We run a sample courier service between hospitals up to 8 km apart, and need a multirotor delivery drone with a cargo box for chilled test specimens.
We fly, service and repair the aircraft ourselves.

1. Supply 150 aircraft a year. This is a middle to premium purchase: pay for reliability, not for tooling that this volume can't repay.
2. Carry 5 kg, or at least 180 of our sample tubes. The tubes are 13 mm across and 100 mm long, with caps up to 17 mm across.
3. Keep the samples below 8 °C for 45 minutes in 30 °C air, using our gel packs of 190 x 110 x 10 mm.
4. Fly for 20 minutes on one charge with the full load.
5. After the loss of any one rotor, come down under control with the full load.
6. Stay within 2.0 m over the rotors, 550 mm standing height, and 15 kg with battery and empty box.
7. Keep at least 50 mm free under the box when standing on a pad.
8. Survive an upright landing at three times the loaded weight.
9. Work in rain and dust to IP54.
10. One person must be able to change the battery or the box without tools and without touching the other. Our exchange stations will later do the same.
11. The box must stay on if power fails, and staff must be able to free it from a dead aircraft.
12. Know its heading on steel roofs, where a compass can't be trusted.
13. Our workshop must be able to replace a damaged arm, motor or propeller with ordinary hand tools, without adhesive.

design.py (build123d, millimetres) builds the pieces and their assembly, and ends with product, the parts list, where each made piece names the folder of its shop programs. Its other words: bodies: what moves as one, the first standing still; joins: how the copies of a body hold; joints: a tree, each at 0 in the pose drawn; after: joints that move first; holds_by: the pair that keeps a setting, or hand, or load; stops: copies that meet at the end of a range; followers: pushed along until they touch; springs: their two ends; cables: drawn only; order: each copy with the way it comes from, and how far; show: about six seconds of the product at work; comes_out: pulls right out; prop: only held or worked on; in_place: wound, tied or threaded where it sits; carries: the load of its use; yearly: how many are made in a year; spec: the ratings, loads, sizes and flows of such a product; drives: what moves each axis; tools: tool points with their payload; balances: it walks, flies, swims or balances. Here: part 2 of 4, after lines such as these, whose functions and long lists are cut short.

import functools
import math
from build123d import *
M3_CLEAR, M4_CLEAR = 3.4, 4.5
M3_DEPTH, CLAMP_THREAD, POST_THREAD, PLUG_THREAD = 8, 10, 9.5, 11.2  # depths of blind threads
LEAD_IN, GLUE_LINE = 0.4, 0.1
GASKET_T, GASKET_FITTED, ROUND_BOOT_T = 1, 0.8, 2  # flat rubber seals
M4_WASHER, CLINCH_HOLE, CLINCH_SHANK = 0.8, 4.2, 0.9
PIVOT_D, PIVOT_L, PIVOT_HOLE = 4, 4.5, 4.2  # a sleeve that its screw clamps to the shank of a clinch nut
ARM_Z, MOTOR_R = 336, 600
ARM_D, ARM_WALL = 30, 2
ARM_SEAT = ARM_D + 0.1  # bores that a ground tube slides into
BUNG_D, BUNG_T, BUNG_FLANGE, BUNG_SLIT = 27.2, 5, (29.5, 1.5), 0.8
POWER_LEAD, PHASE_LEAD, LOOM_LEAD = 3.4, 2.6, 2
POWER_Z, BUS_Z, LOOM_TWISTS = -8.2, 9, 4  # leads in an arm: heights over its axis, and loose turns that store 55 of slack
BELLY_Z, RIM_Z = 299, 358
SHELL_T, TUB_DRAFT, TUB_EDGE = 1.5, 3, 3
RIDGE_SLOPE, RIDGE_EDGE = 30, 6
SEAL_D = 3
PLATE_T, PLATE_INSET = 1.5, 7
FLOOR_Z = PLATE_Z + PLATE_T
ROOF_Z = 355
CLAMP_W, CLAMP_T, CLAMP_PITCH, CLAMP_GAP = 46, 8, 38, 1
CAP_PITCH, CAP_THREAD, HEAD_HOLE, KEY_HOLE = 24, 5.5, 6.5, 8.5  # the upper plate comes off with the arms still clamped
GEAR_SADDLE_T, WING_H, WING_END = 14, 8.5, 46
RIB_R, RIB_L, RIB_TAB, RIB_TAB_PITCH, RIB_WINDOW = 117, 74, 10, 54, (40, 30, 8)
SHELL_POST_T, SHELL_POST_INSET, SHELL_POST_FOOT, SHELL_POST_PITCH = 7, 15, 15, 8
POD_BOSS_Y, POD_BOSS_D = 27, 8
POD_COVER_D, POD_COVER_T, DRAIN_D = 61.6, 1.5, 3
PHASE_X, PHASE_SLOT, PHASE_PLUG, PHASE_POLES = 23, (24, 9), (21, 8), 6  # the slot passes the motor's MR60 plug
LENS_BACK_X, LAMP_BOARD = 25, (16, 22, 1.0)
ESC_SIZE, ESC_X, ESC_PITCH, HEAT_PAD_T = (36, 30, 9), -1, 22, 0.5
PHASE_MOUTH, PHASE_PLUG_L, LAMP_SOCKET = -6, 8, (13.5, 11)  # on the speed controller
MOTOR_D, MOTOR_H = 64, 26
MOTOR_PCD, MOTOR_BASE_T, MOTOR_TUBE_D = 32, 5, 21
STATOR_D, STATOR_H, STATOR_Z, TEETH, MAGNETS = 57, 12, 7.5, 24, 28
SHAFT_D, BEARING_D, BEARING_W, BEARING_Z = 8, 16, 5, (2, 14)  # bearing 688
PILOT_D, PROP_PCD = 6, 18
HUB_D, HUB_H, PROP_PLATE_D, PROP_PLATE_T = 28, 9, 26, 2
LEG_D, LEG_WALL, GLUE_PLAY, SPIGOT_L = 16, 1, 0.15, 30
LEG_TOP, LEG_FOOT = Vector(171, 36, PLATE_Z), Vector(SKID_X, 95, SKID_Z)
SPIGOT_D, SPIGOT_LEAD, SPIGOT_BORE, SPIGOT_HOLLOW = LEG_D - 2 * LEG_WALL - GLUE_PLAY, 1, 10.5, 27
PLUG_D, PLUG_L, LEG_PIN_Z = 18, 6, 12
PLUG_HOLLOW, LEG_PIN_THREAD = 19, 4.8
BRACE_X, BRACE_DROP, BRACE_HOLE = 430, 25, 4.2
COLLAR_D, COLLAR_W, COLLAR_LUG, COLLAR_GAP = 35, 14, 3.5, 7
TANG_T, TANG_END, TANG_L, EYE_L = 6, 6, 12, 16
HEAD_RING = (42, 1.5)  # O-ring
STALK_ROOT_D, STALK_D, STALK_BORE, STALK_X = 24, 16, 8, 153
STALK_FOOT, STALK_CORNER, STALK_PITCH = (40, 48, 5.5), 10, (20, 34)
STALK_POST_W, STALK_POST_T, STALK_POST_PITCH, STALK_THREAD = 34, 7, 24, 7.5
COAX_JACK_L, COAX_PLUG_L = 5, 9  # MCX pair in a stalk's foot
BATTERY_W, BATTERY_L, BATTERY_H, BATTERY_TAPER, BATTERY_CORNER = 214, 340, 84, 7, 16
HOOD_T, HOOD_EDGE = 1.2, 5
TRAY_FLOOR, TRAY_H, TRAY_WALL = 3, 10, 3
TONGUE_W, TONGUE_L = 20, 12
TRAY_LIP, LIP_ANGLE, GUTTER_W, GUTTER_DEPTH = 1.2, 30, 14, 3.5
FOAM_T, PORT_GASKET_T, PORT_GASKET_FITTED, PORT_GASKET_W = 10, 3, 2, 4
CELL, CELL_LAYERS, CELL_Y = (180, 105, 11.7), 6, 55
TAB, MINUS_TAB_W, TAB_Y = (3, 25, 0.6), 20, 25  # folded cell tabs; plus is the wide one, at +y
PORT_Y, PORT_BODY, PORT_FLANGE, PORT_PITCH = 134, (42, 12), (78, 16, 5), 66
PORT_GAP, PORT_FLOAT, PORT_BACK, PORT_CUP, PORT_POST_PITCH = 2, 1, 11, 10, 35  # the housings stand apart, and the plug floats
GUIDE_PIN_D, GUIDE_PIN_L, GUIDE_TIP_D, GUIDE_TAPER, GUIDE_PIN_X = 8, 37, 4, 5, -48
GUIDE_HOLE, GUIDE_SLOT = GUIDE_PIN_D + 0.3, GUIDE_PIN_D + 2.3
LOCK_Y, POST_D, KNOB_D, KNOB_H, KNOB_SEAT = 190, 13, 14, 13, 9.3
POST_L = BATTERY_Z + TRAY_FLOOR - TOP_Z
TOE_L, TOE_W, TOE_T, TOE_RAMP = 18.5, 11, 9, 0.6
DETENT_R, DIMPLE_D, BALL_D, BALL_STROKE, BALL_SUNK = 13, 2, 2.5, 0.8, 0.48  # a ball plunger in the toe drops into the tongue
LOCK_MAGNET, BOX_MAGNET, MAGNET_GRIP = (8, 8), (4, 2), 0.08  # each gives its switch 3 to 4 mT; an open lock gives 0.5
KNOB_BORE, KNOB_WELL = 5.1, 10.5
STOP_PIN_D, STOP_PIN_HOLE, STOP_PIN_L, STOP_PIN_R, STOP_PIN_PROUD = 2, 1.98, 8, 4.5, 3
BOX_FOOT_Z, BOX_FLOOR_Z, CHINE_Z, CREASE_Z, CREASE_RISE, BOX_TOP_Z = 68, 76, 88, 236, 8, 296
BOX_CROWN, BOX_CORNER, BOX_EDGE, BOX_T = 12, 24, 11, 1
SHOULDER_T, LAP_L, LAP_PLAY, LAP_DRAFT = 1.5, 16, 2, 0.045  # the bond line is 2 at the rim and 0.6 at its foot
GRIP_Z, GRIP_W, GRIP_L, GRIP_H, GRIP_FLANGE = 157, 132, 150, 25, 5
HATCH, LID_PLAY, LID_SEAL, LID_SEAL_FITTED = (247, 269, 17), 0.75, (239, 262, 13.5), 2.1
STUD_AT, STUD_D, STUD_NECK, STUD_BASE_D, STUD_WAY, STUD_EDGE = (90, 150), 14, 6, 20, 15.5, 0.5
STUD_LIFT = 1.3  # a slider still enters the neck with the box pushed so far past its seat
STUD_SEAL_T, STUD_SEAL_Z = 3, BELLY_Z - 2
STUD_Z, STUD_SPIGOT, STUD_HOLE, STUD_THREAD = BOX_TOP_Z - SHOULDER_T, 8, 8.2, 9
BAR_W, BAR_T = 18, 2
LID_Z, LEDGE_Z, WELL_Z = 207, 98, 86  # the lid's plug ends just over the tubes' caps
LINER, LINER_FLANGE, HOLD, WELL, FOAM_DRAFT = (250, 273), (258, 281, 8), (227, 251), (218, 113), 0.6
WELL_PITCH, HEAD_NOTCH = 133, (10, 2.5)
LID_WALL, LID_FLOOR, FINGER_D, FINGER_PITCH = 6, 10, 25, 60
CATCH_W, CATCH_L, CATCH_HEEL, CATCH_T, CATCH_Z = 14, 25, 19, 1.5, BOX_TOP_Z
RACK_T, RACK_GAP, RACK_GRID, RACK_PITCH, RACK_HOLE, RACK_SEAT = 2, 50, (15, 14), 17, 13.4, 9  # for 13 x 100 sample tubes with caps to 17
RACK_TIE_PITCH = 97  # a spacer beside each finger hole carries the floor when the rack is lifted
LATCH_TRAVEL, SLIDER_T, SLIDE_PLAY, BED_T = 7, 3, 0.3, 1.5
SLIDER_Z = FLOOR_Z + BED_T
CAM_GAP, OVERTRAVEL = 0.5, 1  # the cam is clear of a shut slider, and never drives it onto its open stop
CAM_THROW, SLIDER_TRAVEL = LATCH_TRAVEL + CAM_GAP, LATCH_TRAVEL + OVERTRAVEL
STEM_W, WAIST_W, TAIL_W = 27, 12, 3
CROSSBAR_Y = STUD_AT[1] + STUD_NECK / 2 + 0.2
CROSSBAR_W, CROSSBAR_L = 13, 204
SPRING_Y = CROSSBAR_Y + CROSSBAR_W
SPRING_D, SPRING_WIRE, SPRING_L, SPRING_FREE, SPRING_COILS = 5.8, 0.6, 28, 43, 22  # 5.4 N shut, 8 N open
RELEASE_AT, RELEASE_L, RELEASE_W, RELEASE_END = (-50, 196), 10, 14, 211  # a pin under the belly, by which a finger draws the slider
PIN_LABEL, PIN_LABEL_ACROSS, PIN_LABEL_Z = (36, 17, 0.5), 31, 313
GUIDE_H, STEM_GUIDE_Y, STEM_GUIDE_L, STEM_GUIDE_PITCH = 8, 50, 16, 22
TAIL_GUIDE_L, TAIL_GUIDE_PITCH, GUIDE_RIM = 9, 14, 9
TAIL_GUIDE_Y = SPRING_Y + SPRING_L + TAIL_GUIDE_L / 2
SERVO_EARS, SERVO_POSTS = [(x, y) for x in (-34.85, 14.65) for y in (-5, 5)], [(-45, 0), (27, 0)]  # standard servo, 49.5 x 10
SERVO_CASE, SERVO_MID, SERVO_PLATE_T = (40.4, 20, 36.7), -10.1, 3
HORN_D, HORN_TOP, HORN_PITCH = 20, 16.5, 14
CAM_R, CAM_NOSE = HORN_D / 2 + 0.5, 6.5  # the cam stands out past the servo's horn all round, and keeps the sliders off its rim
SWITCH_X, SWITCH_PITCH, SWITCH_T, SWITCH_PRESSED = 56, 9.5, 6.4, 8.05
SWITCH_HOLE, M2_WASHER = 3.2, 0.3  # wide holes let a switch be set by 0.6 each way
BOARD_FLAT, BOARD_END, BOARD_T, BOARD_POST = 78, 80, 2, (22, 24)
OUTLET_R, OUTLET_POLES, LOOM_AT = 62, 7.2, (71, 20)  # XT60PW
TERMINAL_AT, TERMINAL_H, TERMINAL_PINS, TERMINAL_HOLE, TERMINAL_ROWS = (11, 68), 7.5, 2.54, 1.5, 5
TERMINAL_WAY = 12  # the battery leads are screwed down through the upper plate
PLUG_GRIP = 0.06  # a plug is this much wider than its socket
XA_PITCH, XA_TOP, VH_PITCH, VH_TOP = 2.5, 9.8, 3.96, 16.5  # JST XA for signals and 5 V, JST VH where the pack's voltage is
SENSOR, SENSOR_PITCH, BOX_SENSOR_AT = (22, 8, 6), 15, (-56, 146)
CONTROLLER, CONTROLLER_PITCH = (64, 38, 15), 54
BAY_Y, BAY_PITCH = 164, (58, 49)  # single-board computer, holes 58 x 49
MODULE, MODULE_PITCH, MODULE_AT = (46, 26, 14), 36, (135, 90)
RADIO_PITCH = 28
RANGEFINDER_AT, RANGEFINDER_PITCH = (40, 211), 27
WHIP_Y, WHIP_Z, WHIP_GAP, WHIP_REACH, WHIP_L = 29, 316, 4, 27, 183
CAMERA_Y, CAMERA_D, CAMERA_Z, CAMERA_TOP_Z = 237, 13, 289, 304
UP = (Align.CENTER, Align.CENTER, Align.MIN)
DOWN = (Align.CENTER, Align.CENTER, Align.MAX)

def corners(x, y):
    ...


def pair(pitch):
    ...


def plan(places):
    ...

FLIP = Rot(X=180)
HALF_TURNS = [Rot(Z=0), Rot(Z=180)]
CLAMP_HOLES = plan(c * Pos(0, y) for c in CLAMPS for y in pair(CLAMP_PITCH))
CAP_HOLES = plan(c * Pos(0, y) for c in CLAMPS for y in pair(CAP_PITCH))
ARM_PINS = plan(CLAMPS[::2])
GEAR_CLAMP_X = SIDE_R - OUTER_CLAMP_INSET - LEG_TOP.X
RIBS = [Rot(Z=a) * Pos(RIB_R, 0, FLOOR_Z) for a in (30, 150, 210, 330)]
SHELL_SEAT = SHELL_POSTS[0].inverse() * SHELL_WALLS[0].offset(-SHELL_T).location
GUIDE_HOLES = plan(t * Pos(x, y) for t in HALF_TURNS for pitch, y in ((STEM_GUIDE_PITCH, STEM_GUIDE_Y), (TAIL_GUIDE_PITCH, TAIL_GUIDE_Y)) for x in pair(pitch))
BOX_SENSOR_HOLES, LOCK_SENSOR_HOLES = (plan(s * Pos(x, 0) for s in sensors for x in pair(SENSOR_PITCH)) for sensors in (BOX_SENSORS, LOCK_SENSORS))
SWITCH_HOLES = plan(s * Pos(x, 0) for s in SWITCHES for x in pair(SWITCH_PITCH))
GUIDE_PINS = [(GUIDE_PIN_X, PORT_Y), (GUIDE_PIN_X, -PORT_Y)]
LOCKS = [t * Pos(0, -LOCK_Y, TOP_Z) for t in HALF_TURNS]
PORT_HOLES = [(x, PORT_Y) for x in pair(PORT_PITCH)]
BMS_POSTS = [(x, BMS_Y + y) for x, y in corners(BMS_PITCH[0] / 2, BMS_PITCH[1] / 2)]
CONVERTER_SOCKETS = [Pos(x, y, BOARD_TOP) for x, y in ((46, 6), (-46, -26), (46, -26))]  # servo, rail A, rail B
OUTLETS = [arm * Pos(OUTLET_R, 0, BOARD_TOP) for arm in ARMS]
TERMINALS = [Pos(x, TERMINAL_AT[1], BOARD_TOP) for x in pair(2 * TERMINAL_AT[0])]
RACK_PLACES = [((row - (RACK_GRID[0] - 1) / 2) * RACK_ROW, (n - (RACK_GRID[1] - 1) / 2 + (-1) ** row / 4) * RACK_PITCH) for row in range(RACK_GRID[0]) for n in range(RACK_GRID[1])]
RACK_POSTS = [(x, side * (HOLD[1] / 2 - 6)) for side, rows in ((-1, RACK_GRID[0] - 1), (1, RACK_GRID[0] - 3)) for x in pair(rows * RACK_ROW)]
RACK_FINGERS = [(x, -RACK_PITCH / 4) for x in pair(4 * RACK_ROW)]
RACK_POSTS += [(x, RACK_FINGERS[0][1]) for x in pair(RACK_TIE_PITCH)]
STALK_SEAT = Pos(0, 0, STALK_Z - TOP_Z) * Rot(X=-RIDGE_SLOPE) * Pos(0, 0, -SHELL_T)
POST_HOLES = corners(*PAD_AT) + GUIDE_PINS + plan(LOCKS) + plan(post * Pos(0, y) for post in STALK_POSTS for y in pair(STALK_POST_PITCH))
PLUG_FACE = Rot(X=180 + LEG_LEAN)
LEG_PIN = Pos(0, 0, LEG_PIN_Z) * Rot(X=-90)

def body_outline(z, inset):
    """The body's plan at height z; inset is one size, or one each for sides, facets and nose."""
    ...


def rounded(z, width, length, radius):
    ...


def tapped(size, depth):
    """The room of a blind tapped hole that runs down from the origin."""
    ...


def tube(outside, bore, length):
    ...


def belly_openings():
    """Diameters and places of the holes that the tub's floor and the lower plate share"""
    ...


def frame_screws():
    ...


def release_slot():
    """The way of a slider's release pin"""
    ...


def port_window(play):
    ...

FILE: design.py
@functools.cache
def grip_form(wall=0):
    """A blister on the box's side, with a ridge for the fingers; it rises from z = 0."""
    with BuildPart() as form:
        loft([rounded(BOX_T - wall, GRIP_L - 2 * GRIP_FLANGE - wall, GRIP_W - 2 * GRIP_FLANGE - wall / 2, 16),
              rounded(GRIP_H - wall, GRIP_L - 60 - wall, 22 - wall / 2, 8)], ruled=True)
        fillet(form.edges().group_by(Axis.Z)[-1], 8 - wall)
    return form.part


def make_box_grip():
    with BuildPart() as grip:
        Box(GRIP_L, GRIP_W, BOX_T, align=UP)
        add(grip_form())
        add(grip_form(BOX_T), mode=Mode.SUBTRACT)
    return grip.part


def make_box_liner():
    """The insulated container, of bead foam: a well for each cold pack, a ledge and a middle rib for the rack, and a flange that the shoulder stops on"""
    with BuildPart() as liner:
        extrude(rounded(STUD_Z, *LINER, 19), amount=BOX_FLOOR_Z + BOX_T - STUD_Z, taper=FOAM_DRAFT)
        extrude(rounded(STUD_Z, *LINER_FLANGE[:2], 22), amount=-LINER_FLANGE[2], taper=3)
        extrude(rounded(LEDGE_Z, *HOLD, 8), amount=STUD_Z - LEDGE_Z, taper=-FOAM_DRAFT, mode=Mode.SUBTRACT)
        for y in pair(WELL_PITCH):
            extrude(Pos(0, y) * rounded(WELL_Z, *WELL, 6), amount=LEDGE_Z - WELL_Z, taper=-FOAM_DRAFT, mode=Mode.SUBTRACT)
        with Locations((0, 0, LEDGE_Z)), GridLocations(RACK_TIE_PITCH, 0, 2, 1):  # room for the rack's middle screws
            Box(HEAD_NOTCH[0], WELL_PITCH, HEAD_NOTCH[1], align=DOWN, mode=Mode.SUBTRACT)
        with BuildSketch(Plane.XY.offset(STUD_Z)):  # groove for the lid's seal
            for grow, mode in ((0.6 * SEAL_D, Mode.ADD), (-0.6 * SEAL_D, Mode.SUBTRACT)):
                RectangleRounded(LID_SEAL[0] + 2 * grow, LID_SEAL[1] + 2 * grow, LID_SEAL[2] + grow, mode=mode)
        extrude(amount=-LID_SEAL_FITTED, mode=Mode.SUBTRACT)
    return liner.part


def make_box_lid():
    """A hard plate, flush in the hatch, with two finger holes"""
    with BuildPart() as lid:
        with BuildSketch():
            RectangleRounded(HATCH[0] - 2 * LID_PLAY, HATCH[1] - 2 * LID_PLAY, HATCH[2] - LID_PLAY)
            with GridLocations(FINGER_PITCH, 0, 2, 1):
                Circle(FINGER_D / 2, mode=Mode.SUBTRACT)
        extrude(amount=SHOULDER_T)
    return lid.part


def make_lid_plug():
    """A foam dish bonded under the lid: it insulates, and keeps the tubes in their rack. A blind well lies under each finger hole"""
    height, well = STUD_Z - LID_Z, FINGER_D / 2 + 2
    with BuildPart() as plug:
        extrude(rounded(0, *HOLD, 8), amount=height, taper=-FOAM_DRAFT)
        extrude(rounded(LID_FLOOR, HOLD[0] - 2 * LID_WALL, HOLD[1] - 2 * LID_WALL, 3), amount=height, taper=-FOAM_DRAFT, mode=Mode.SUBTRACT)
        with Locations((0, 0, LID_FLOOR)), GridLocations(FINGER_PITCH, 0, 2, 1):
            Cone(well + LID_WALL, well + LID_WALL - 1, height - LID_FLOOR, align=UP)
            Cone(well, well + 1, height - LID_FLOOR, align=UP, mode=Mode.SUBTRACT)
    return plug.part


def make_lid_catch():
    """A turn button; shut, it points to -y, over the lid's edge, and its heel bears on the shoulder"""
    with BuildPart() as catch:
        with BuildSketch():
            with Locations((0, (CATCH_HEEL - CATCH_L) / 2)):
                SlotOverall(CATCH_L + CATCH_HEEL, CATCH_W, rotation=90)
            Circle(PIVOT_HOLE / 2, mode=Mode.SUBTRACT)
        extrude(amount=CATCH_T)
    return catch.part


def rack_sheet(hole):
    """202 places for sample tubes, and two finger holes to lift the rack by"""
    places = [p for p in RACK_PLACES if all(math.dist(p, finger) > RACK_PITCH for finger in RACK_FINGERS)]
    with BuildPart() as plate:
        with BuildSketch():
            RectangleRounded(HOLD[0] - 1, HOLD[1] - 1, 8)
            for d, centres in ((hole, places), (FINGER_D, RACK_FINGERS), (M3_CLEAR, RACK_POSTS)):
                with Locations(*centres):
                    Circle(d / 2, mode=Mode.SUBTRACT)
        extrude(amount=RACK_T)
    return plate.part


def make_rack_plate():
    return rack_sheet(RACK_HOLE)


def make_rack_floor():
    """The tubes' round bottoms sit in its holes, clear of the cold packs"""
    return rack_sheet(RACK_SEAT)


def stud_profile():
    """Radius and height: a spigot that seats on the bar, a flange, a pilot in the belly, a neck for the slider, a cone that pushes it aside."""
    flange, base, neck, head = SHOULDER_T + 0.2, STUD_SEAL_Z - STUD_Z, SLIDER_Z - STUD_Z - STUD_LIFT, SLIDER_Z + SLIDER_T - STUD_Z
    return [(STUD_SPIGOT / 2, 0), (STUD_SPIGOT / 2, flange), (STUD_BASE_D / 2, flange), (STUD_BASE_D / 2, base), (STUD_D / 2, base), (STUD_D / 2, neck), (STUD_NECK / 2, neck),
            (STUD_NECK / 2, head), (STUD_D / 2 - STUD_EDGE, head), (STUD_D / 2, head + STUD_EDGE), (STUD_D / 2, head + 1), (2, head + 10)]


def make_box_stud():
    """The box hangs by four of these"""
    profile = stud_profile()
    with BuildPart() as stud:
        with BuildSketch(Plane.XZ):
            Polygon((0, 0), *profile, (0, profile[-1][1]), align=None)
        revolve(axis=Axis.Z)
        add(FLIP * tapped(3, STUD_THREAD), mode=Mode.SUBTRACT)
    return stud.part


def make_stud_seal():
    """Shuts the belly's hole round a stud and takes up the latch's play"""
    return tube(STUD_BASE_D, STUD_D, STUD_SEAL_T)


def make_stud_bar():
    """Spreads the studs' pull under the box's top, and carries a lid catch and the magnet that reports this end seated"""
    with BuildPart() as bar:
        with BuildSketch():
            RectangleRounded(2 * STUD_AT[0] + 30, BAR_W, 5)
            Circle(CLINCH_HOLE / 2, mode=Mode.SUBTRACT)
            with GridLocations(2 * STUD_AT[0], 0, 2, 1):
                Circle(M3_CLEAR / 2, mode=Mode.SUBTRACT)
            with Locations((BOX_SENSOR_AT[0], BOX_SENSOR_AT[1] - STUD_AT[1])):
                Circle(BOX_MAGNET[0] / 2 + GLUE_LINE, mode=Mode.SUBTRACT)
        extrude(amount=BAR_T)
    return bar.part


# ---------------------------------------------------------------- battery tray and locks

def tray_outline():
    with BuildSketch() as outline:
        RectangleRounded(BATTERY_W + 2 * TRAY_LIP, BATTERY_L + 2 * TRAY_LIP, BATTERY_CORNER + TRAY_LIP)
        RectangleRounded(TONGUE_W, BATTERY_L + 2 * TONGUE_L, 3)
        fillet(outline.vertices().filter_by(lambda v: abs(v.X) < TONGUE_W and abs(v.Y) < BATTERY_L / 2 + 2 * TRAY_LIP), 3.5)
    return outline.sketch


def tray_gutter():
    """Room for the lowest cells' tabs and the strap between them"""
    with BuildSketch(Plane.XY.offset(TRAY_H)) as gutter:
        with Locations((CELL[0] / 2 + TAB[0], 0)):
            RectangleRounded(GUTTER_W, 2 * (CELL_Y + TAB_Y) + TAB[1] + 10, 5.5)
    return gutter.sketch


def tray_spigot():
    """The rim that the hood is bonded over"""
    inset = HOOD_T + 0.8
    return rounded(TRAY_FLOOR, BATTERY_W - 2 * inset, BATTERY_L - 2 * inset, BATTERY_CORNER - inset)


def tray_pockets():
    """One for each stack of cells and one at each end"""
    start, end = CELL_Y + CELL[1] / 2 + TRAY_WALL + 0.5, BATTERY_L / 2 - TRAY_WALL - 2
    with BuildSketch(Plane.XY.offset(TRAY_FLOOR)) as pockets:
        with GridLocations(0, 2 * CELL_Y, 1, 2):
            RectangleRounded(CELL[0] + 1, CELL[1] + 1, 6)
        with GridLocations(0, start + end, 1, 2):
            RectangleRounded(BATTERY_W - 2 * TRAY_WALL - 4, end - start, 11)
    return pockets.sketch


def make_battery_tray():
    with BuildPart() as tray:
        extrude(tray_outline(), amount=TRAY_FLOOR)
        top = tray.faces().sort_by(Axis.Z)[-1]
        chamfer(top.edges(), TRAY_LIP, angle=LIP_ANGLE, reference=top)  # leads a lock's toe and ball onto the tongue
        extrude(tray_spigot(), amount=TRAY_H - TRAY_FLOOR)
        extrude(tray_pockets(), amount=TRAY_H, mode=Mode.SUBTRACT)
        extrude(tray_gutter(), amount=-GUTTER_DEPTH, mode=Mode.SUBTRACT)
        with Locations((0, 0, TRAY_FLOOR)), GridLocations(0, 2 * (LOCK_Y - DETENT_R), 1, 2):
            Cone(0, DIMPLE_D / 2, DIMPLE_D / 2, align=DOWN, mode=Mode.SUBTRACT)
        with BuildSketch():  # connector, guide holes and screws
            with Locations((0, PORT_Y)):
                add(port_window(SLIDE_PLAY))
            with Locations(GUIDE_PINS[0]):
                Circle(GUIDE_HOLE / 2)
            with Locations(GUIDE_PINS[1]):
                SlotOverall(GUIDE_SLOT, GUIDE_HOLE, rotation=90)  # lets the tray grow with heat, and vents the pack
            with Locations(*PORT_HOLES, *BMS_POSTS):
                Circle(M3_CLEAR / 2)
        extrude(amount=TRAY_FLOOR, mode=Mode.SUBTRACT)
    return tray.part


def make_cell_pad():
    """Presses the cells down and lets them swell"""
    with BuildPart() as pad:
        extrude(rounded(0, CELL[0] - 4, 2 * CELL_Y + CELL[1] - 4, 8), amount=FOAM_T)
    return pad.part


def make_port_gasket():
    """On the deck's collar, round the connector; so narrow that the battery's weight squeezes it"""
    with BuildPart() as gasket:
        with BuildSketch():
            add(port_window(PORT_FLOAT + 0.5 + PORT_GASKET_W))
            add(port_window(PORT_FLOAT + 0.5), mode=Mode.SUBTRACT)
        extrude(amount=PORT_GASKET_T)
    return gasket.part


def round_boot(d):
    """Glued round a hole in a shell, and stretched over what passes it"""
    return tube(d + 8, d - 0.5, ROUND_BOOT_T)


def make_pin_boot():
    return round_boot(GUIDE_PIN_D)


def make_post_boot():
    return round_boot(POST_D)


def make_guide_pin():
    """Centres the battery before the posts of its connector meet"""
    with BuildPart() as pin:
        with BuildSketch(Plane.XZ):
            Polygon((0, 0), (GUIDE_PIN_D / 2, 0), (GUIDE_PIN_D / 2, GUIDE_PIN_L - GUIDE_TAPER), (GUIDE_TIP_D / 2, GUIDE_PIN_L), (0, GUIDE_PIN_L), align=None)
        revolve(axis=Axis.Z)
        add(FLIP * tapped(3, M3_DEPTH), mode=Mode.SUBTRACT)
    return pin.part


def make_lock_post():
    with BuildPart() as post:
        Cylinder(POST_D / 2, POST_L, align=UP)
        chamfer(post.edges().filter_by(GeomType.CIRCLE), 0.3)
        add(FLIP * tapped(3, M3_DEPTH), mode=Mode.SUBTRACT)
        add(Pos(0, 0, POST_L) * tapped(4, POST_THREAD), mode=Mode.SUBTRACT)
        with Locations((0, -STOP_PIN_R, 0), (0, -STOP_PIN_R, POST_L)):  # one dowel clocks the post, one stops the knob
            Cylinder(STOP_PIN_HOLE / 2, 2 * (STOP_PIN_L - STOP_PIN_PROUD + 0.7), mode=Mode.SUBTRACT)
    return post.part


def knob_outline():
    """A hub with the toe toward +y and a finger wing opposite."""
    with BuildSketch() as outline:
        Circle(KNOB_D / 2)
        SlotOverall(2 * TOE_L, TOE_W, rotation=90)
        fillet(outline.vertices().filter_by(lambda v: 1 < abs(v.Y) < KNOB_D / 2), 3.5)
    return outline.sketch


def knob_groove():
    """Ends on the stop pin after a quarter turn"""
    short = math.degrees(0.1 / STOP_PIN_R)
    with BuildSketch() as groove:
        with BuildLine(mode=Mode.PRIVATE):
            arc = CenterArc((0, 0), STOP_PIN_R, 180 + short, 90 - 2 * short)
        SlotArc(arc, STOP_PIN_D + 0.2)
    return groove.sketch


def make_lock_knob():
    with BuildPart() as knob:
        extrude(knob_outline(), amount=TOE_T)
        chamfer(knob.edges().group_by(Axis.Z)[0], TOE_RAMP)
        with Locations((0, 0, TOE_T)):
            Cylinder(KNOB_D / 2, KNOB_H - TOE_T, align=UP)
        with Locations((0, 0, KNOB_H)):
            CounterBoreHole(KNOB_BORE / 2, KNOB_WELL / 2, KNOB_H - KNOB_SEAT)
        extrude(knob_groove(), amount=STOP_PIN_PROUD + 0.4, mode=Mode.SUBTRACT)
        with Locations((0, DETENT_R)):
            Hole(4 / 2)  # M4 for the ball plunger
        with Locations((0, -DETENT_R)):
            Cylinder(LOCK_MAGNET[0] / 2 - MAGNET_GRIP / 2, LOCK_MAGNET[1], align=UP, mode=Mode.SUBTRACT)
    return knob.part


# ---------------------------------------------------------------- centre frame

def frame_plate(windows, slots, holes):
    """windows: polygons in one quarter; slots: sketches; holes: (diameter, places)."""
    with BuildPart() as plate:
        extrude(body_outline(0, PLATE_INSET), amount=PLATE_T)
        with BuildSketch() as cuts:
            for window in windows:
                for sx, sy in corners(1, 1):
                    Polygon(*[(sx * x, sy * y) for x, y in window][::sx * sy], align=None)
            fillet(cuts.vertices(), 4)
            add(slots)
            with Locations(*[Pos(0, 0, -FLOOR_Z) * rib for rib in RIBS]), GridLocations(0, RIB_TAB_PITCH, 1, 2):
                Rectangle(PLATE_T + 2 * GLUE_LINE, RIB_TAB + 2 * GLUE_LINE)
            for d, places in holes:
                with Locations(*places):
                    Circle(d / 2)
        extrude(amount=PLATE_T, mode=Mode.SUBTRACT)
    return plate.part


def spring_slot():
    return Pos(0, SPRING_Y + SPRING_L / 2) * rounded(0, SPRING_D + 1.2, SPRING_L + 2, 1)


def make_lower_plate():
    windows = [[(36, 12), (108, 12), (108, 34), (83, 77), (36, 42)], [(22, 52), (66, 86), (34, 106), (22, 106)],
               [(125, 34), (152, 34), (152, 72), (103, 72)], [(104, 108), (163, 108), (160, 152), (142, 160), (112, 140)],
               [(42, 158), (74, 162), (80, 186), (42, 186)]]
    slots = [turn * slot for turn in HALF_TURNS for slot in (spring_slot(), release_slot())]
    return frame_plate(windows, slots, belly_openings() + [(M3_CLEAR, frame_screws()), (SWITCH_HOLE, SWITCH_HOLES),
                                                           (M4_CLEAR, corners(LEG_TOP.X, LEG_TOP.Y)), (HORN_PITCH + 8, [(0, 0)])])


def make_upper_plate():
    windows = [[(60, 8), (108, 8), (108, 34), (85, 73), (60, 50)], [(8, 56), (44, 56), (64, 84), (30, 106), (8, 106)],
               [(124, 36), (156, 36), (166, 60), (160, 150), (140, 160), (94, 90)], [(32, 162), (74, 162), (80, 186), (52, 212), (32, 212)]]
    slots = [rounded(0, 92, 90, 12), Pos(0, PORT_Y) * port_window(PORT_FLOAT)]
    dowels = plan(lock * Pos(0, -STOP_PIN_R) for lock in LOCKS)
    return frame_plate(windows, slots, [(M3_CLEAR, CAP_HOLES + POST_HOLES + LOCK_SENSOR_HOLES), (3.2, PORT_HOLES), (STOP_PIN_D + 0.2, dowels),
                                        (HEAD_HOLE, CLAMP_HOLES + ARM_PINS), (KEY_HOLE, corners(LEG_TOP.X, LEG_TOP.Y)), (TERMINAL_WAY, plan(TERMINALS))])


def make_frame_rib():
    """Tabbed into both plates between two arm roots: it carries a landing from the side arms to the rest of the frame."""
    height = ROOF_Z - FLOOR_Z
    with BuildPart() as rib:
        with BuildSketch(), Locations((0, height / 2)):
            Rectangle(RIB_L, height)
            with GridLocations(RIB_TAB_PITCH, 0, 2, 1):
                RectangleRounded(RIB_TAB, height + 2 * (PLATE_T - GLUE_LINE), 0.5)
            RectangleRounded(*RIB_WINDOW, mode=Mode.SUBTRACT)
        extrude(amount=PLATE_T)
    return rib.part


def saddle_section(wings=False):
    with BuildSketch(Plane.YZ) as section:
        with Locations((0, -CLAMP_GAP / 2)):
            Rectangle(CLAMP_W, ARM_Z - FLOOR_Z - CLAMP_GAP / 2, align=(Align.CENTER, Align.MAX))
        if wings:
            with Locations((0, FLOOR_Z - ARM_Z)):
                Rectangle(2 * WING_END, WING_H, align=(Align.CENTER, Align.MIN))
        Circle(ARM_D / 2, mode=Mode.SUBTRACT)
        at_root = lambda v: math.dist((abs(v.X), v.Y), (CLAMP_W / 2, FLOOR_Z + WING_H - ARM_Z)) < 0.1
        fillet(section.vertices().filter_by(lambda v: not at_root(v)), 1)
        if wings:
            fillet(section.vertices().filter_by(at_root), 3.5)
        with Locations((0, -(ARM_Z - FLOOR_Z + ARM_D / 2) / 2)):
            RectangleRounded(*((22, 8, 3.5) if wings else (28, 13, 4)), mode=Mode.SUBTRACT)
    return section.sketch


def saddle_threads(x):
    """Depth and place of each: two for the cap, two for the lower plate."""
    return [thread for y in pair(CLAMP_PITCH) for thread in ((CLAMP_THREAD, Pos(x, y, -CLAMP_GAP / 2)), (M3_DEPTH, Pos(x, y, FLOOR_Z - ARM_Z) * FLIP))]


def make_clamp_saddle():
    with BuildPart() as saddle:
        extrude(saddle_section(), amount=CLAMP_T / 2, both=True)
        for depth, place in saddle_threads(0):
            add(place * tapped(3, depth), mode=Mode.SUBTRACT)
    return saddle.part


def make_gear_saddle():
    """A side arm's outer saddle, with a wing over each leg."""
    with BuildPart() as saddle:
        extrude(saddle_section(wings=True), amount=GEAR_SADDLE_T / 2, both=True)
        for depth, place in saddle_threads(GEAR_CLAMP_X):
            add(place * tapped(3, depth), mode=Mode.SUBTRACT)
        with GridLocations(0, 2 * LEG_TOP.Y, 1, 2):
            Hole(M4_CLEAR / 2)
    return saddle.part


def shell_post_section():
    foot, (_, seat_y, seat_z), lean = SHELL_POST_FOOT / 2, SHELL_SEAT.position, math.tan(math.radians(TUB_DRAFT))
    with BuildSketch(Plane.YZ) as section:
        Polygon((-foot, 0), (foot, 0), *[(seat_y + dz * lean, seat_z + dz) for dz in (-5, 5)], (seat_y - 12, seat_z + 5), (-foot, 12), align=None)
        fillet(section.vertices(), 1)
    return section.sketch


def shell_post_threads():
    return [SHELL_SEAT, *[Pos(0, y) * FLIP for y in pair(SHELL_POST_PITCH)]]


def make_shell_post():
    """Stands on the lower plate, and takes one of the tub's four screws."""
    with BuildPart() as post:
        extrude(shell_post_section(), amount=SHELL_POST_T / 2, both=True)
        with Locations(*shell_post_threads()):
            add(tapped(3, M3_DEPTH), mode=Mode.SUBTRACT)
    return post.part


def cap_section():
    with BuildSketch(Plane.YZ) as section:
        with Locations((0, CLAMP_GAP / 2)):
            Rectangle(CLAMP_W, ROOF_Z - ARM_Z - CLAMP_GAP / 2, align=(Align.CENTER, Align.MIN))
        Circle(ARM_D / 2, mode=Mode.SUBTRACT)
        fillet(section.vertices(), 1)
    return section.sketch


def make_clamp_cap():
    with BuildPart() as cap:
        extrude(cap_section(), amount=CLAMP_T / 2, both=True)
        with Locations((0, 0, ROOF_Z - ARM_Z)):
            Hole(3 / 2)
            with GridLocations(0, CLAMP_PITCH, 1, 2):
                Hole(M3_CLEAR / 2)
            with GridLocations(0, CAP_PITCH, 1, 2):
                add(tapped(3, CAP_THREAD), mode=Mode.SUBTRACT)
    return cap.part


def stalk_post_section():
    slope, (_, seat_y, seat_z), half = math.tan(math.radians(RIDGE_SLOPE)), STALK_SEAT.position, STALK_POST_W / 2
    with BuildSketch(Plane.YZ) as section:
        Polygon((-half, 0), (half, 0), *[(y, seat_z - (y - seat_y) * slope) for y in (half, -half)], align=None)
        fillet(section.vertices(), 1)
    return section.sketch


def stalk_post_threads():
    return [STALK_SEAT * Pos(0, y) for y in pair(STALK_PITCH[0])] + [Pos(0, y) * FLIP for y in pair(STALK_POST_PITCH)]


def make_stalk_post():
    """Takes two of a stalk's screws through the cover, so that a knock goes into the frame."""
    with BuildPart() as post:
        extrude(stalk_post_section(), amount=STALK_POST_T / 2, both=True)
        with Locations(*stalk_post_threads()):
            add(tapped(3, STALK_THREAD), mode=Mode.SUBTRACT)
    return post.part


def tray(width, length, holes):
    with BuildPart() as piece:
        with BuildSketch():
            RectangleRounded(width, length, 5)
            RectangleRounded(24, 36, 5, mode=Mode.SUBTRACT)
            with Locations(*holes):
                Circle(M3_CLEAR / 2, mode=Mode.SUBTRACT)
        extrude(amount=PLATE_T)
    return piece.part


def make_controller_tray():
    return tray(CONTROLLER[0] + 2, 2 * BOARD_POST[1] + 11, corners(*BOARD_POST) + [(x, 0) for x in pair(CONTROLLER_PITCH)])


def make_radio_tray():
    return tray(BAY_PITCH[0] + 11, BAY_PITCH[1] + 11, corners(BAY_PITCH[0] / 2, BAY_PITCH[1] / 2) + corners(MODULE_PITCH / 2, RADIO_PITCH / 2))


def make_distribution_board():
    """An edge faces each arm; the latch servo stands in its window."""
    with BuildPart() as board:
        with BuildSketch() as outline:
            RegularPolygon(BOARD_FLAT, 6, major_radius=False, rotation=30)
            Rectangle(4 * BOARD_FLAT, 2 * BOARD_END, mode=Mode.INTERSECT)
            fillet(outline.vertices(), 5)
            with Locations(((SERVO_POSTS[0][0] + SERVO_POSTS[1][0]) / 2, 0)):
                RectangleRounded(SERVO_POSTS[1][0] - SERVO_POSTS[0][0] + 9, SERVO_CASE[1] + 4, 4, mode=Mode.SUBTRACT)
            with Locations(*corners(*BOARD_POST)):
                Circle(3.2 / 2, mode=Mode.SUBTRACT)
            with Locations(*plan(outlet * Pos(0, y) for outlet in OUTLETS for y in pair(OUTLET_POLES))):
                Circle(2.7 / 2, mode=Mode.SUBTRACT)
            with Locations(*plan(TERMINALS)), GridLocations(TERMINAL_PINS, TERMINAL_PINS, TERMINAL_ROWS, TERMINAL_ROWS):
                Circle(TERMINAL_HOLE / 2, mode=Mode.SUBTRACT)
            with Locations(*plan(CONVERTER_SOCKETS)), GridLocations(VH_PITCH, 0, 3, 1):
                Circle(1.7 / 2, mode=Mode.SUBTRACT)
        extrude(amount=BOARD_T)
    return board.part


# ---------------------------------------------------------------- cargo latch

def make_latch_slider():
    """A T: the cam bears on its foot, its waist runs between stops, its crossbar passes under two studs, its tail carries the spring."""
    waist = (STEM_GUIDE_Y - STEM_GUIDE_L / 2 - SLIDER_TRAVEL, STEM_GUIDE_Y + STEM_GUIDE_L / 2)
    half = [(STEM_W / 2, CAM_R + CAM_GAP), (STEM_W / 2, waist[0]), (WAIST_W / 2, waist[0]), (WAIST_W / 2, waist[1]), (STEM_W / 2, waist[1]),
            (STEM_W / 2, CROSSBAR_Y - 10), (STEM_W / 2 + 10, CROSSBAR_Y), (CROSSBAR_L / 2, CROSSBAR_Y), (CROSSBAR_L / 2, SPRING_Y),
            (TAIL_W / 2, SPRING_Y), (TAIL_W / 2, TAIL_GUIDE_Y + TAIL_GUIDE_L / 2 - OVERTRAVEL)]
    with BuildPart() as slider:
        with BuildSketch() as outline:
            Polygon(*half, *[(-x, y) for x, y in reversed(half)], align=None)
            fillet(outline.vertices().filter_by(lambda v: abs(v.X) > STUD_AT[0] or v.Y < CAM_R + 1), 2)
            with Locations((0, (waist[1] + CROSSBAR_Y) / 2)):
                SlotOverall(CROSSBAR_Y - waist[1] - 12, STEM_W - 10, rotation=90, mode=Mode.SUBTRACT)
            with Locations((RELEASE_AT[0], (CROSSBAR_Y + RELEASE_END) / 2)):  # carries the release pin and covers its slot
                RectangleRounded(RELEASE_W, RELEASE_END - CROSSBAR_Y, 5)
            with Locations(RELEASE_AT):
                Circle(3.2 / 2, mode=Mode.SUBTRACT)
        extrude(amount=SLIDER_T)
    return slider.part

def make_slider_bed():
    """The slider runs on it. With it the floor is thicker than a stud's neck is long, so a falling stud is always guided."""
    start, end, edge = STEM_GUIDE_Y - STEM_GUIDE_L, TAIL_GUIDE_Y + TAIL_GUIDE_L / 2, 4
    with BuildPart() as bed:
        with BuildSketch():
            with Locations((0, (start + end) / 2)):
                RectangleRounded(STEM_GUIDE_PITCH + GUIDE_RIM, end - start, 3)
            with Locations((0, CROSSBAR_Y)):
                RectangleRounded(CROSSBAR_L, CROSSBAR_W + SLIDER_TRAVEL, 2, align=(Align.CENTER, Align.MIN))
            with Locations((RELEASE_AT[0], SPRING_Y)):
                RectangleRounded(RELEASE_W + 1, RELEASE_END + 1 - SPRING_Y, 5, align=(Align.CENTER, Align.MIN))
            with Locations(*corners(*STUD_AT)[:2]):
                Circle(STUD_WAY / 2 + edge)
                Circle(STUD_WAY / 2, mode=Mode.SUBTRACT)
            with Locations((0, (STEM_GUIDE_Y + CROSSBAR_Y) / 2)):
                SlotOverall(CROSSBAR_Y - STEM_GUIDE_Y - 2 * edge, STEM_W - 10, rotation=90, mode=Mode.SUBTRACT)
            with Locations(*GUIDE_HOLES[:4]):
                Circle(3.2 / 2, mode=Mode.SUBTRACT)
            add([spring_slot(), release_slot()], mode=Mode.SUBTRACT)
        extrude(amount=BED_T)
    return bed.part


def guide(pitch, length, way):
    with BuildPart() as piece:
        extrude(rounded(0, pitch + GUIDE_RIM, length, 1.5), amount=GUIDE_H)
        Box(way + 2 * SLIDE_PLAY, length, SLIDER_T + SLIDE_PLAY, align=UP, mode=Mode.SUBTRACT)
        with GridLocations(pitch, 0, 2, 1):
            Hole(3 / 2)
    return piece.part


def make_stem_guide():
    return guide(STEM_GUIDE_PITCH, STEM_GUIDE_L, WAIST_W)


def make_tail_guide():
    return guide(TAIL_GUIDE_PITCH, TAIL_GUIDE_L, TAIL_W)


def make_latch_spring():
    return tube(SPRING_D, SPRING_D - 2 * SPRING_WIRE, SPRING_L)


def cam_outline():
    """Each lobe is an eccentric arc, so a slider's load acts on an arm of 3.8 to 5.3."""
    with BuildSketch() as outline:
        Rectangle(2 * (CAM_R + CAM_THROW), 2 * CAM_R)
        fillet(outline.vertices().filter_by(lambda v: v.X * v.Y > 0), CAM_R + CAM_THROW / 2)
        fillet(outline.vertices().group_by(lambda v: round(v.X * v.Y))[0], CAM_NOSE)
    return outline.sketch


def make_latch_cam():
    with BuildPart() as cam:
        extrude(cam_outline(), amount=SLIDER_T)
        with GridLocations(HORN_PITCH, 0, 2, 1):
            Hole(3.2 / 2)
    return cam.part


def make_servo_plate():
    (left, _), (right, _) = SERVO_POSTS
    with BuildPart() as plate:
        with BuildSketch():
            with Locations(((left + right) / 2, 0)):
                RectangleRounded(right - left + 11, SERVO_CASE[1] + 9, 6)
            with Locations((SERVO_MID, 0)):
                RectangleRounded(SERVO_CASE[0] + 0.5, SERVO_CASE[1] + 0.5, 1, mode=Mode.SUBTRACT)
            with Locations(*SERVO_POSTS):
                Circle(M3_CLEAR / 2, mode=Mode.SUBTRACT)
            with Locations(*SERVO_EARS):
                Circle(3 / 2, mode=Mode.SUBTRACT)
        extrude(amount=SERVO_PLATE_T)
    return plate.part


# ---------------------------------------------------------------- pod and gear fittings

def make_pod_cover():
    """Cools the potted speed controller, and drains the rain that comes through the motor"""
    with BuildPart() as cover:
        with BuildSketch():
            Circle(POD_COVER_D / 2)
            with Locations(*[(0, y) for y in pair(2 * POD_BOSS_Y)], *[(ESC_X, y) for y in pair(ESC_PITCH)]):
                Circle(M3_CLEAR / 2, mode=Mode.SUBTRACT)
            with Locations((-PHASE_X, 0)):
                Circle(DRAIN_D / 2, mode=Mode.SUBTRACT)
        extrude(amount=POD_COVER_T)
    return cover.part


def make_arm_bung():
    """Shuts an arm's root against water. The leads are laid in through slits, which close as it is pressed home"""
    leads = [(POWER_LEAD, (x, POWER_Z)) for x in pair(OUTLET_POLES)] + [(LOOM_LEAD, (0, BUS_Z))]
    with BuildPart() as bung:
        Cylinder(BUNG_FLANGE[0] / 2, BUNG_FLANGE[1], align=DOWN)
        Cone(BUNG_D / 2, BUNG_D / 2 - LEAD_IN, BUNG_T, align=UP)
        with BuildSketch():
            for d, (x, y) in leads:
                with Locations((x, y)):
                    Circle(d / 2)
                    Rectangle(BUNG_D / 2, BUNG_SLIT, rotation=math.degrees(math.atan2(y, x)), align=(Align.MIN, Align.CENTER))
        extrude(amount=BUNG_T, both=True, mode=Mode.SUBTRACT)
    return bung.part


def make_thermal_pad():
    """Between speed controller and pod cover"""
    with BuildPart() as pad:
        with BuildSketch():
            RectangleRounded(*ESC_SIZE[:2], 3)
            with GridLocations(0, ESC_PITCH, 1, 2):
                Circle(M3_CLEAR / 2, mode=Mode.SUBTRACT)
        extrude(amount=HEAT_PAD_T)
    return pad.part


def make_lamp_board():
    """Behind the lens"""
    with BuildPart() as board:
        extrude(rounded(0, *LAMP_BOARD[:2], 2), amount=LAMP_BOARD[2])
    return board.part


def make_propeller_plate():
    with BuildPart() as plate:
        with BuildSketch():
            Circle(PROP_PLATE_D / 2)
            Circle(PILOT_D / 2, mode=Mode.SUBTRACT)
            with GridLocations(PROP_PCD, 0, 2, 1):
                Circle(M3_CLEAR / 2, mode=Mode.SUBTRACT)
        extrude(amount=PROP_PLATE_T)
    return plate.part


def make_leg_plug():
    """Bonded and pinned in a leg's top; its slanted face is screwed to the lower plate, under a wing of the gear saddle."""
    with BuildPart() as plug:
        with Locations((0, 0, PLUG_L)):
            Cylinder(PLUG_D / 2, PLUG_L + PLUG_D / 2, align=DOWN)
            Cylinder(SPIGOT_D / 2, SPIGOT_L, align=UP)
        chamfer(plug.edges().group_by(Axis.Z)[-1], SPIGOT_LEAD)
        with Locations((0, 0, PLUG_L + SPIGOT_L)):
            Cylinder(SPIGOT_BORE / 2, PLUG_HOLLOW, align=DOWN, mode=Mode.SUBTRACT)
        split(bisect_by=Plane(PLUG_FACE), keep=Keep.BOTTOM)
        add(PLUG_FACE * tapped(4, PLUG_THREAD), mode=Mode.SUBTRACT)
        add(LEG_PIN * Pos(0, 0, SPIGOT_D / 2) * tapped(3, LEG_PIN_THREAD), mode=Mode.SUBTRACT)
    return plug.part


def make_brace_eye():
    with BuildPart() as eye:
        with Locations((0, 0, EYE_L)):
            Cylinder(LEG_D / 2, EYE_L + TANG_END, align=DOWN)
            Cylinder(SPIGOT_D / 2, SPIGOT_L, align=UP)
        chamfer(eye.edges().group_by(Axis.Z)[-1], SPIGOT_LEAD)
        with Locations((0, 0, EYE_L + SPIGOT_L)):
            Cylinder(SPIGOT_BORE / 2, SPIGOT_HOLLOW, align=DOWN, mode=Mode.SUBTRACT)
        with Locations((0, 0, TANG_L)), GridLocations(LEG_D + TANG_T, 0, 2, 1):
            Box(LEG_D, LEG_D, TANG_L + TANG_END, align=DOWN, mode=Mode.SUBTRACT)
        Cylinder(BRACE_HOLE / 2, LEG_D, rotation=(0, 90, 0), mode=Mode.SUBTRACT)
    return eye.part


def collar_section():
    gap, drop = COLLAR_GAP, BRACE_DROP + COLLAR_W / 2
    with BuildSketch(Plane.YZ) as section:
        Circle(COLLAR_D / 2)
        Rectangle(gap + 2 * COLLAR_LUG, drop, align=(Align.CENTER, Align.MAX))
        fillet(section.vertices().filter_by(lambda v: -COLLAR_D / 2 < v.Y < -1), 3)
        Circle(ARM_SEAT / 2, mode=Mode.SUBTRACT)
        Rectangle(gap, drop, align=(Align.CENTER, Align.MAX), mode=Mode.SUBTRACT)
    return section.sketch


def make_brace_collar():
    """One bolt draws the collar tight on the arm and pins the brace's eye between the lugs."""
    with BuildPart() as collar:
        extrude(collar_section(), amount=COLLAR_W / 2, both=True)
        with Locations((0, 0, -BRACE_DROP)):
            Cylinder(BRACE_HOLE / 2, COLLAR_D, rotation=(90, 0, 0), mode=Mode.SUBTRACT)
    return collar.part


# ---------------------------------------------------------------- bought units

def make_motor_base():
    """Four arms with the mounting threads, and the tube that holds the bearings."""
    with BuildPart() as base:
        with BuildSketch():
            Circle(MOTOR_PCD / 2 + 5)
            with PolarLocations(MOTOR_PCD / 2 + 5, 4):
                Circle(7, mode=Mode.SUBTRACT)
            with PolarLocations(MOTOR_PCD / 2, 4, 45):
                Circle(4 / 2, mode=Mode.SUBTRACT)
        extrude(amount=MOTOR_BASE_T)
        Cylinder(MOTOR_TUBE_D / 2, BEARING_Z[1] + BEARING_W, align=UP)
        Cylinder(BEARING_D / 2 - 1, MOTOR_H, align=UP, mode=Mode.SUBTRACT)
        Cylinder(BEARING_D / 2, BEARING_Z[0] + BEARING_W, align=UP, mode=Mode.SUBTRACT)
        with Locations((0, 0, BEARING_Z[1])):
            Cylinder(BEARING_D / 2, BEARING_W, align=UP, mode=Mode.SUBTRACT)
    return base.part


def make_motor_stator():
    """A spoked yoke with a coil on each tooth"""
    yoke = STATOR_D / 2 - 9
    with BuildPart() as stator:
        with BuildSketch(Plane.XY.offset(STATOR_Z)):
            Circle(STATOR_D / 2)
            Circle(STATOR_D / 2 - 1, mode=Mode.SUBTRACT)
            Circle(yoke)
            with PolarLocations((yoke + MOTOR_TUBE_D / 2) / 2, 8):
                Circle(3, mode=Mode.SUBTRACT)
            Circle(MOTOR_TUBE_D / 2, mode=Mode.SUBTRACT)
        extrude(amount=STATOR_H)
        with Locations((0, 0, STATOR_Z + STATOR_H / 2)), PolarLocations(yoke + 4, TEETH):
            Box(8.6, 4.4, STATOR_H + 3)
    return stator.part


def make_motor_bearing():
    """688, shielded"""
    with BuildPart() as bearing:
        add(tube(BEARING_D, SHAFT_D, BEARING_W))
        with Locations((0, 0, 0), (0, 0, BEARING_W - 0.3)):
            add(tube(BEARING_D - 2.4, SHAFT_D + 2.4, 0.3), mode=Mode.SUBTRACT)
    return bearing.part


def make_motor_bell():
    """Steel ring with its magnets, vented top, shaft with circlip, and the propeller's seat."""
    rim, shaft = MOTOR_D / 2, SHAFT_D / 2 - 0.02
    with BuildPart() as bell:
        with BuildSketch(Plane.XZ):
            Polygon((0, 0.4), (shaft, 0.4), (shaft, 1.1), (shaft + 1.1, 1.1), (shaft + 1.1, BEARING_Z[0] - 0.05), (shaft, BEARING_Z[0] - 0.05),
                    (shaft, BEARING_Z[1] + BEARING_W + 0.05), (shaft + 1.1, BEARING_Z[1] + BEARING_W + 0.05), (shaft + 1.1, MOTOR_H - 5.5), (12, MOTOR_H - 5.5),
                    (14, MOTOR_H - 3), (rim - 1.2, MOTOR_H - 4), (rim - 1.2, 3), (rim, 3), (rim, MOTOR_H - 2.5), (rim - 1.2, MOTOR_H - 1.3), (15, MOTOR_H - 1),
                    (14, MOTOR_H), (PILOT_D / 2, MOTOR_H), (PILOT_D / 2, MOTOR_H + 5.5), (PILOT_D / 2 - 0.5, MOTOR_H + 6), (0, MOTOR_H + 6), align=None)
        revolve(axis=Axis.Z)
        with Locations((0, 0, STATOR_Z)), PolarLocations(STATOR_D / 2 + 1.45, MAGNETS):
            Box(2.3, 5, STATOR_H, align=UP)
        with BuildSketch(Plane.XY.offset(MOTOR_H)):
            with PolarLocations(22, 6, 30):
                RectangleRounded(10, 15, 3)
            with GridLocations(PROP_PCD, 0, 2, 1):
                Circle(3 / 2)
        extrude(amount=-5.5, mode=Mode.SUBTRACT)
    return bell.part


def module(size, holes, depth, fins=0):
    """A cased electronic unit with blind M3 threads underneath"""
    with BuildPart() as unit:
        extrude(rounded(0, *size[:2], 3), amount=size[2])
        chamfer(unit.edges().group_by(Axis.Z)[-1], 0.8)
        if fins:
            with Locations((0, 0, size[2])), GridLocations(0, 4, 1, fins):
                Box(size[0] - 12, 2, 2.5, align=DOWN, mode=Mode.SUBTRACT)
        with Locations(*holes):
            Cylinder(3 / 2, depth, align=UP, mode=Mode.SUBTRACT)
    return unit.part


def phase_plug_section(inset=0):
    with BuildSketch(Plane.YZ.offset(PHASE_MOUTH)) as section:
        with Locations((0, ESC_SIZE[2] + PHASE_PLUG[1] / 2 + SLIDE_PLAY)):
            SlotOverall(PHASE_PLUG[0] - 2 * inset, PHASE_PLUG[1] - 2 * inset)
    return section.sketch


def make_speed_controller():
    """Its supply and bus leads are potted in; motor and lamp plug into its top"""
    with BuildPart() as unit:
        add(module(ESC_SIZE, [(0, y) for y in pair(ESC_PITCH)], 5))
        with Locations((PHASE_MOUTH, 0, ESC_SIZE[2])):
            Box(11, PHASE_PLUG[0], PHASE_PLUG[1] + 0.5, align=(Align.MAX, Align.CENTER, Align.MIN))
        extrude(phase_plug_section(1), amount=-7, mode=Mode.SUBTRACT)
        with Locations((*LAMP_SOCKET, ESC_SIZE[2] - 1)):
            add(xa_socket(2))
    return unit.part


def make_phase_plug():
    """MR60 on a motor's three leads"""
    with BuildPart() as plug:
        extrude(phase_plug_section(), amount=PHASE_PLUG_L)
        extrude(phase_plug_section(1 - PLUG_GRIP / 2), amount=-7)
    return plug.part


def make_converter():
    return module(MODULE, [(x, 0) for x in pair(MODULE_PITCH)], 8, fins=5)


def make_radio():
    return module(MODULE, [(x, 0) for x in pair(MODULE_PITCH)], 8)


def make_flight_controller():
    return module(CONTROLLER, [(x, 0) for x in pair(CONTROLLER_PITCH)], 6)


def make_rangefinder():
    with BuildPart() as unit:
        add(module((RANGEFINDER_PITCH + 7, 16, 12), [(x, 0) for x in pair(RANGEFINDER_PITCH)], 8))
        Cylinder(13.2 / 2, SHELL_T + PLATE_T + ROUND_BOOT_T, align=DOWN)
    return unit.part


def make_mission_computer():
    """Board, heat sink and connector blocks"""
    with BuildPart() as unit:
        extrude(rounded(0, BAY_PITCH[0] + 14, BAY_PITCH[1] + 7, 3), amount=1.6)
        with GridLocations(*BAY_PITCH, 2, 2):
            Hole(3.2 / 2)
        with Locations((0, 0, 1.6)):
            Box(36, 36, 12, align=UP)
            with GridLocations(58, 16, 2, 2):
                Box(13, 13, 7, align=UP)
        with Locations((0, 0, 5)), GridLocations(4, 0, 8, 1):
            Box(2.4, 36, 12, align=UP, mode=Mode.SUBTRACT)
    return unit.part


def make_landing_camera():
    with BuildPart() as unit:
        Cylinder(9 / 2, BELLY_Z - CAMERA_Z - 1, align=UP)
        Cone(3, 4.4, 2.5, align=DOWN)
    return unit.part


def make_cable_grommet():
    """Where the camera's cable passes the lower plate"""
    with BuildPart() as grommet:
        Cylinder(9 / 2, 1, align=UP)
        Cylinder(6.3 / 2, SHELL_T + PLATE_T - 0.5, align=DOWN)
        Hole(1.2 / 2)
        Cylinder(3.5 / 2, SHELL_T + PLATE_T, align=DOWN, mode=Mode.SUBTRACT)
    return grommet.part


def make_pin_label():
    """Calls for two people to free the box from a dead aircraft"""
    with BuildPart() as label:
        extrude(rounded(0, *PIN_LABEL[:2], 2), amount=PIN_LABEL[2])
    return label.part


def make_patch_antenna():
    """Ceramic patch on its round ground plane"""
    with BuildPart() as unit:
        Cylinder(38 / 2, 1.2, align=UP)
        extrude(rounded(1.2, 25, 25, 3), amount=6)
    return unit.part


def make_head_ring():
    with BuildPart() as ring:
        Torus(sum(HEAD_RING) / 2, HEAD_RING[1] / 2)
    return ring.part


def cord(outline):
    path = outline.wire()
    with BuildPart() as seal:
        with BuildSketch(Plane(path @ 0, z_dir=path % 0)):
            Circle(SEAL_D / 2)
        sweep(path=path)
    return seal.part


def make_cover_seal():
    """Foam cord, squeezed by three tenths between the tub's rim and the cover"""
    return cord(body_outline(0, SHELL_T / 2))


def make_lid_seal():
    """A softer cord in the liner's rim, which the two sprung catches squeeze"""
    return cord(rounded(0, *LID_SEAL))


def make_horn_jack():
    """MCX jack on the patch antenna's lead; bonded in, it shuts the stalk"""
    with BuildPart() as jack:
        Cylinder(STALK_BORE / 2, COAX_JACK_L, align=UP)
        Cylinder(3.6 / 2, COAX_JACK_L - 1, align=UP, mode=Mode.SUBTRACT)
    return jack.part


def make_horn_plug():
    """MCX plug on the receiver's lead; it passes the cover's hole"""
    with BuildPart() as plug:
        Cylinder(5 / 2, COAX_PLUG_L, align=DOWN)
        Cylinder((3.6 + PLUG_GRIP / 4) / 2, COAX_JACK_L - 1, align=UP)
    return plug.part


def make_magnetic_switch():
    return module(SENSOR, [(x, 0) for x in pair(SENSOR_PITCH)], 5.2)


def magnet(d, high):
    with BuildPart() as piece:
        Cylinder(d / 2, high, align=UP)
        chamfer(piece.edges().filter_by(GeomType.CIRCLE), 0.15)
    return piece.part


def make_detent_body():
    """Ball plunger M4 x 9, nose down"""
    with BuildPart() as body:
        Cylinder(4 / 2, TOE_T, align=UP)
        chamfer(body.edges().filter_by(GeomType.CIRCLE), 0.3)
        Cylinder(BALL_D / 2 + 0.05, 5.5, align=UP, mode=Mode.SUBTRACT)
        with Locations((0, 0, TOE_T)):
            Box(5, 0.6, 0.7, align=DOWN, mode=Mode.SUBTRACT)
    return body.part


def make_detent_ball():
    with BuildPart() as ball:
        Sphere(BALL_D / 2)
    return ball.part


def make_servo_case():
    """Standard servo; the ears' underside is z = 0 and the output points up."""
    with BuildPart() as case:
        with BuildSketch(Plane.XY.offset(10)), Locations((SERVO_MID, 0)):
            RectangleRounded(*SERVO_CASE[:2], 1)
        extrude(amount=-SERVO_CASE[2])
        with BuildSketch():
            with Locations((SERVO_MID, 0)):
                RectangleRounded(54.5, SERVO_CASE[1], 1.6)
            with Locations(*SERVO_EARS):
                Circle(4.4 / 2, mode=Mode.SUBTRACT)
        extrude(amount=2.5)
        with BuildSketch(Plane.XY.offset(10)):
            Circle(13 / 2)
            with Locations((-8, 0)):
                Circle(10 / 2)
        extrude(amount=1.6)
        with Locations((0, 0, 11.6)):
            Hole(6 / 2, 2)
    return case.part


def make_servo_output():
    """The 25-tooth spline with its round aluminium horn."""
    with BuildPart() as output:
        with Locations((0, 0, HORN_TOP)):
            Cylinder(5.9 / 2, HORN_TOP - 9.65, align=DOWN)
            Cylinder(9 / 2, 4.5, align=DOWN)
            Cylinder(HORN_D / 2, 3.5, align=DOWN)
            with GridLocations(HORN_PITCH, 0, 2, 1):
                Hole(3 / 2, 3.5)
    return output.part


def make_switch_case():
    with BuildPart() as case:
        with Locations((0, 2.2)):
            Box(19.8, 10.2, SWITCH_T, align=UP)
        with GridLocations(SWITCH_PITCH, 0, 2, 1):
            Hole(2.35 / 2)
        with Locations((-2.5, 6.3, SWITCH_T / 2)):
            Cylinder(1.05, 2.4, rotation=(90, 0, 0), mode=Mode.SUBTRACT)
        with Locations(*[(x, -6.1, SWITCH_T / 2) for x in (-8, 0.8, 8)]):
            Box(0.5, 6.4, 3.2)
    return case.part


def make_switch_plunger():
    with BuildPart() as plunger:
        with Locations((-2.5, SWITCH_PRESSED - 1.4, SWITCH_T / 2)):
            Cylinder(1, 2.8, rotation=(90, 0, 0))
        fillet(plunger.edges().group_by(Axis.Y)[-1], 0.4)
    return plunger.part


def make_stop_switch():
    """16 mm latching panel button on the tail"""
    with BuildPart() as body:
        Cylinder(18 / 2, 2, align=UP)
        chamfer(body.edges().group_by(Axis.Z)[-1], 0.8)
        Cylinder(16 / 2, 15, align=DOWN)
        Cylinder(14 / 2, 26, align=DOWN)
        with Locations((0, 0, 2)):
            Hole(12.2 / 2, 6.5)
        with Locations((0, 0, -26)), GridLocations(4, 0, 3, 1):
            Box(0.5, 2.8, 7, align=DOWN)
    return body.part


def make_stop_button():
    with BuildPart() as button:
        with Locations((0, 0, 2.3)):
            Cylinder(12 / 2, 4.3, align=DOWN)
        chamfer(button.edges().group_by(Axis.Z)[-1], 0.3)
    return button.part


def make_antenna_jack():
    """SMA bulkhead jack, 1/4-36."""
    with BuildPart() as jack:
        with BuildSketch(Plane.XY.offset(-SHELL_T)):
            RegularPolygon(9.5 / 2, 6, major_radius=False)
        extrude(amount=-2)
        with Locations((0, 0, -SHELL_T)):
            Cylinder(6.35 / 2, 10.5, align=UP)
            Cylinder(2, 7, align=DOWN)
    return jack.part


def make_whip_antenna():
    """Hinged whip, folded down."""
    with BuildPart() as whip:
        with Locations((0, 0, WHIP_GAP)):
            Cylinder(10 / 2, WHIP_REACH - WHIP_GAP, align=UP)
            Cylinder(6.35 / 2, 5, align=UP, mode=Mode.SUBTRACT)
        down = Pos(0, 0, WHIP_REACH) * Rot(X=90 - TUB_DRAFT)
        with BuildSketch(Plane(down * Plane.XZ.location)):
            Polygon((0, -7), (4, -7), (5.5, -5.5), (5.5, 118), (4, 122), (3.5, WHIP_L - 1), (2.5, WHIP_L), (0, WHIP_L), align=None)
        revolve(axis=down.z_axis)
    return whip.part


def make_outlet():
    """XT60PW on the board; its pins are at the origin and it faces +x"""
    with BuildPart() as outlet:
        with Locations((6.5, 0)):
            Box(18, 15.8, 8.2, align=UP)
        with Locations((12, 0, 1.1)):
            Box(7, 13.6, 6, align=UP, mode=Mode.SUBTRACT)
    return outlet.part


def make_arm_plug():
    """XT60 on an arm's leads"""
    with BuildPart() as plug:
        with Locations((12, 0, 1.1)):
            Box(7, 13.6 + PLUG_GRIP, 6, align=UP)
        with Locations((20.5, 0)):
            Box(10, 15.8, 8.2, align=UP)
        chamfer(plug.edges().group_by(Axis.X)[-1], 0.8)
    return plug.part


@functools.cache
def xa_socket(poles):
    """JST XA header, with a catch for the plug's latch"""
    with BuildPart() as socket:
        Box((poles + 1) * XA_PITCH, 6.4, 7.6, align=UP)
        with Locations((0, 0, 2)):
            Box(poles * XA_PITCH + 0.8, 4.6, 6, align=UP, mode=Mode.SUBTRACT)
        with Locations((0, 3.4, 5)):
            Box(2, 0.8, 1.2, align=UP)
    return socket.part


@functools.cache
def xa_plug(poles):
    """Its housing; of the latch only the lever is drawn"""
    with BuildPart() as plug:
        with Locations((0, 0, XA_TOP)):
            Box(poles * XA_PITCH + 0.8 + PLUG_GRIP, 4.6, XA_TOP - 2, align=DOWN)
            with Locations((0, 3)):
                Box(3.6, 2.4, 2, align=DOWN)
    return plug.part


def make_converter_socket():
    """Shrouded three-pole JST VH header"""
    with BuildPart() as socket:
        Box(3 * VH_PITCH + 1.8, 9.7, 11, align=UP)
        with Locations((0, 0, 3)):
            Box(3 * VH_PITCH, 7.7, 8, align=UP, mode=Mode.SUBTRACT)
    return socket.part


def make_converter_plug():
    """Its housing; of the latch only the lever is drawn"""
    with BuildPart() as plug:
        with Locations((0, 0, VH_TOP)):
            Box(3 * VH_PITCH + PLUG_GRIP, 7.7, VH_TOP - 3, align=DOWN)
            with Locations((0, 5)):
                Box(6, 3, 5, align=DOWN)
    return plug.part


def make_power_terminal():
    """Solder-in block with an M5 thread"""
    with BuildPart() as block:
        Box(13, 13, TERMINAL_H, align=UP)
        Hole(5 / 2)
    return block.part


def make_cable_lug():
    """Crimp lug on a battery lead"""
    with BuildPart() as lug:
        with BuildSketch():
            with Locations((0, 3)):
                SlotCenterToCenter(6, 10, rotation=90)
            Circle(5.3 / 2, mode=Mode.SUBTRACT)
        extrude(amount=1.5)
        with Locations((0, 13, 4)):
            Cylinder(3.6, 11, rotation=(90, 0, 0))
    return lug.part
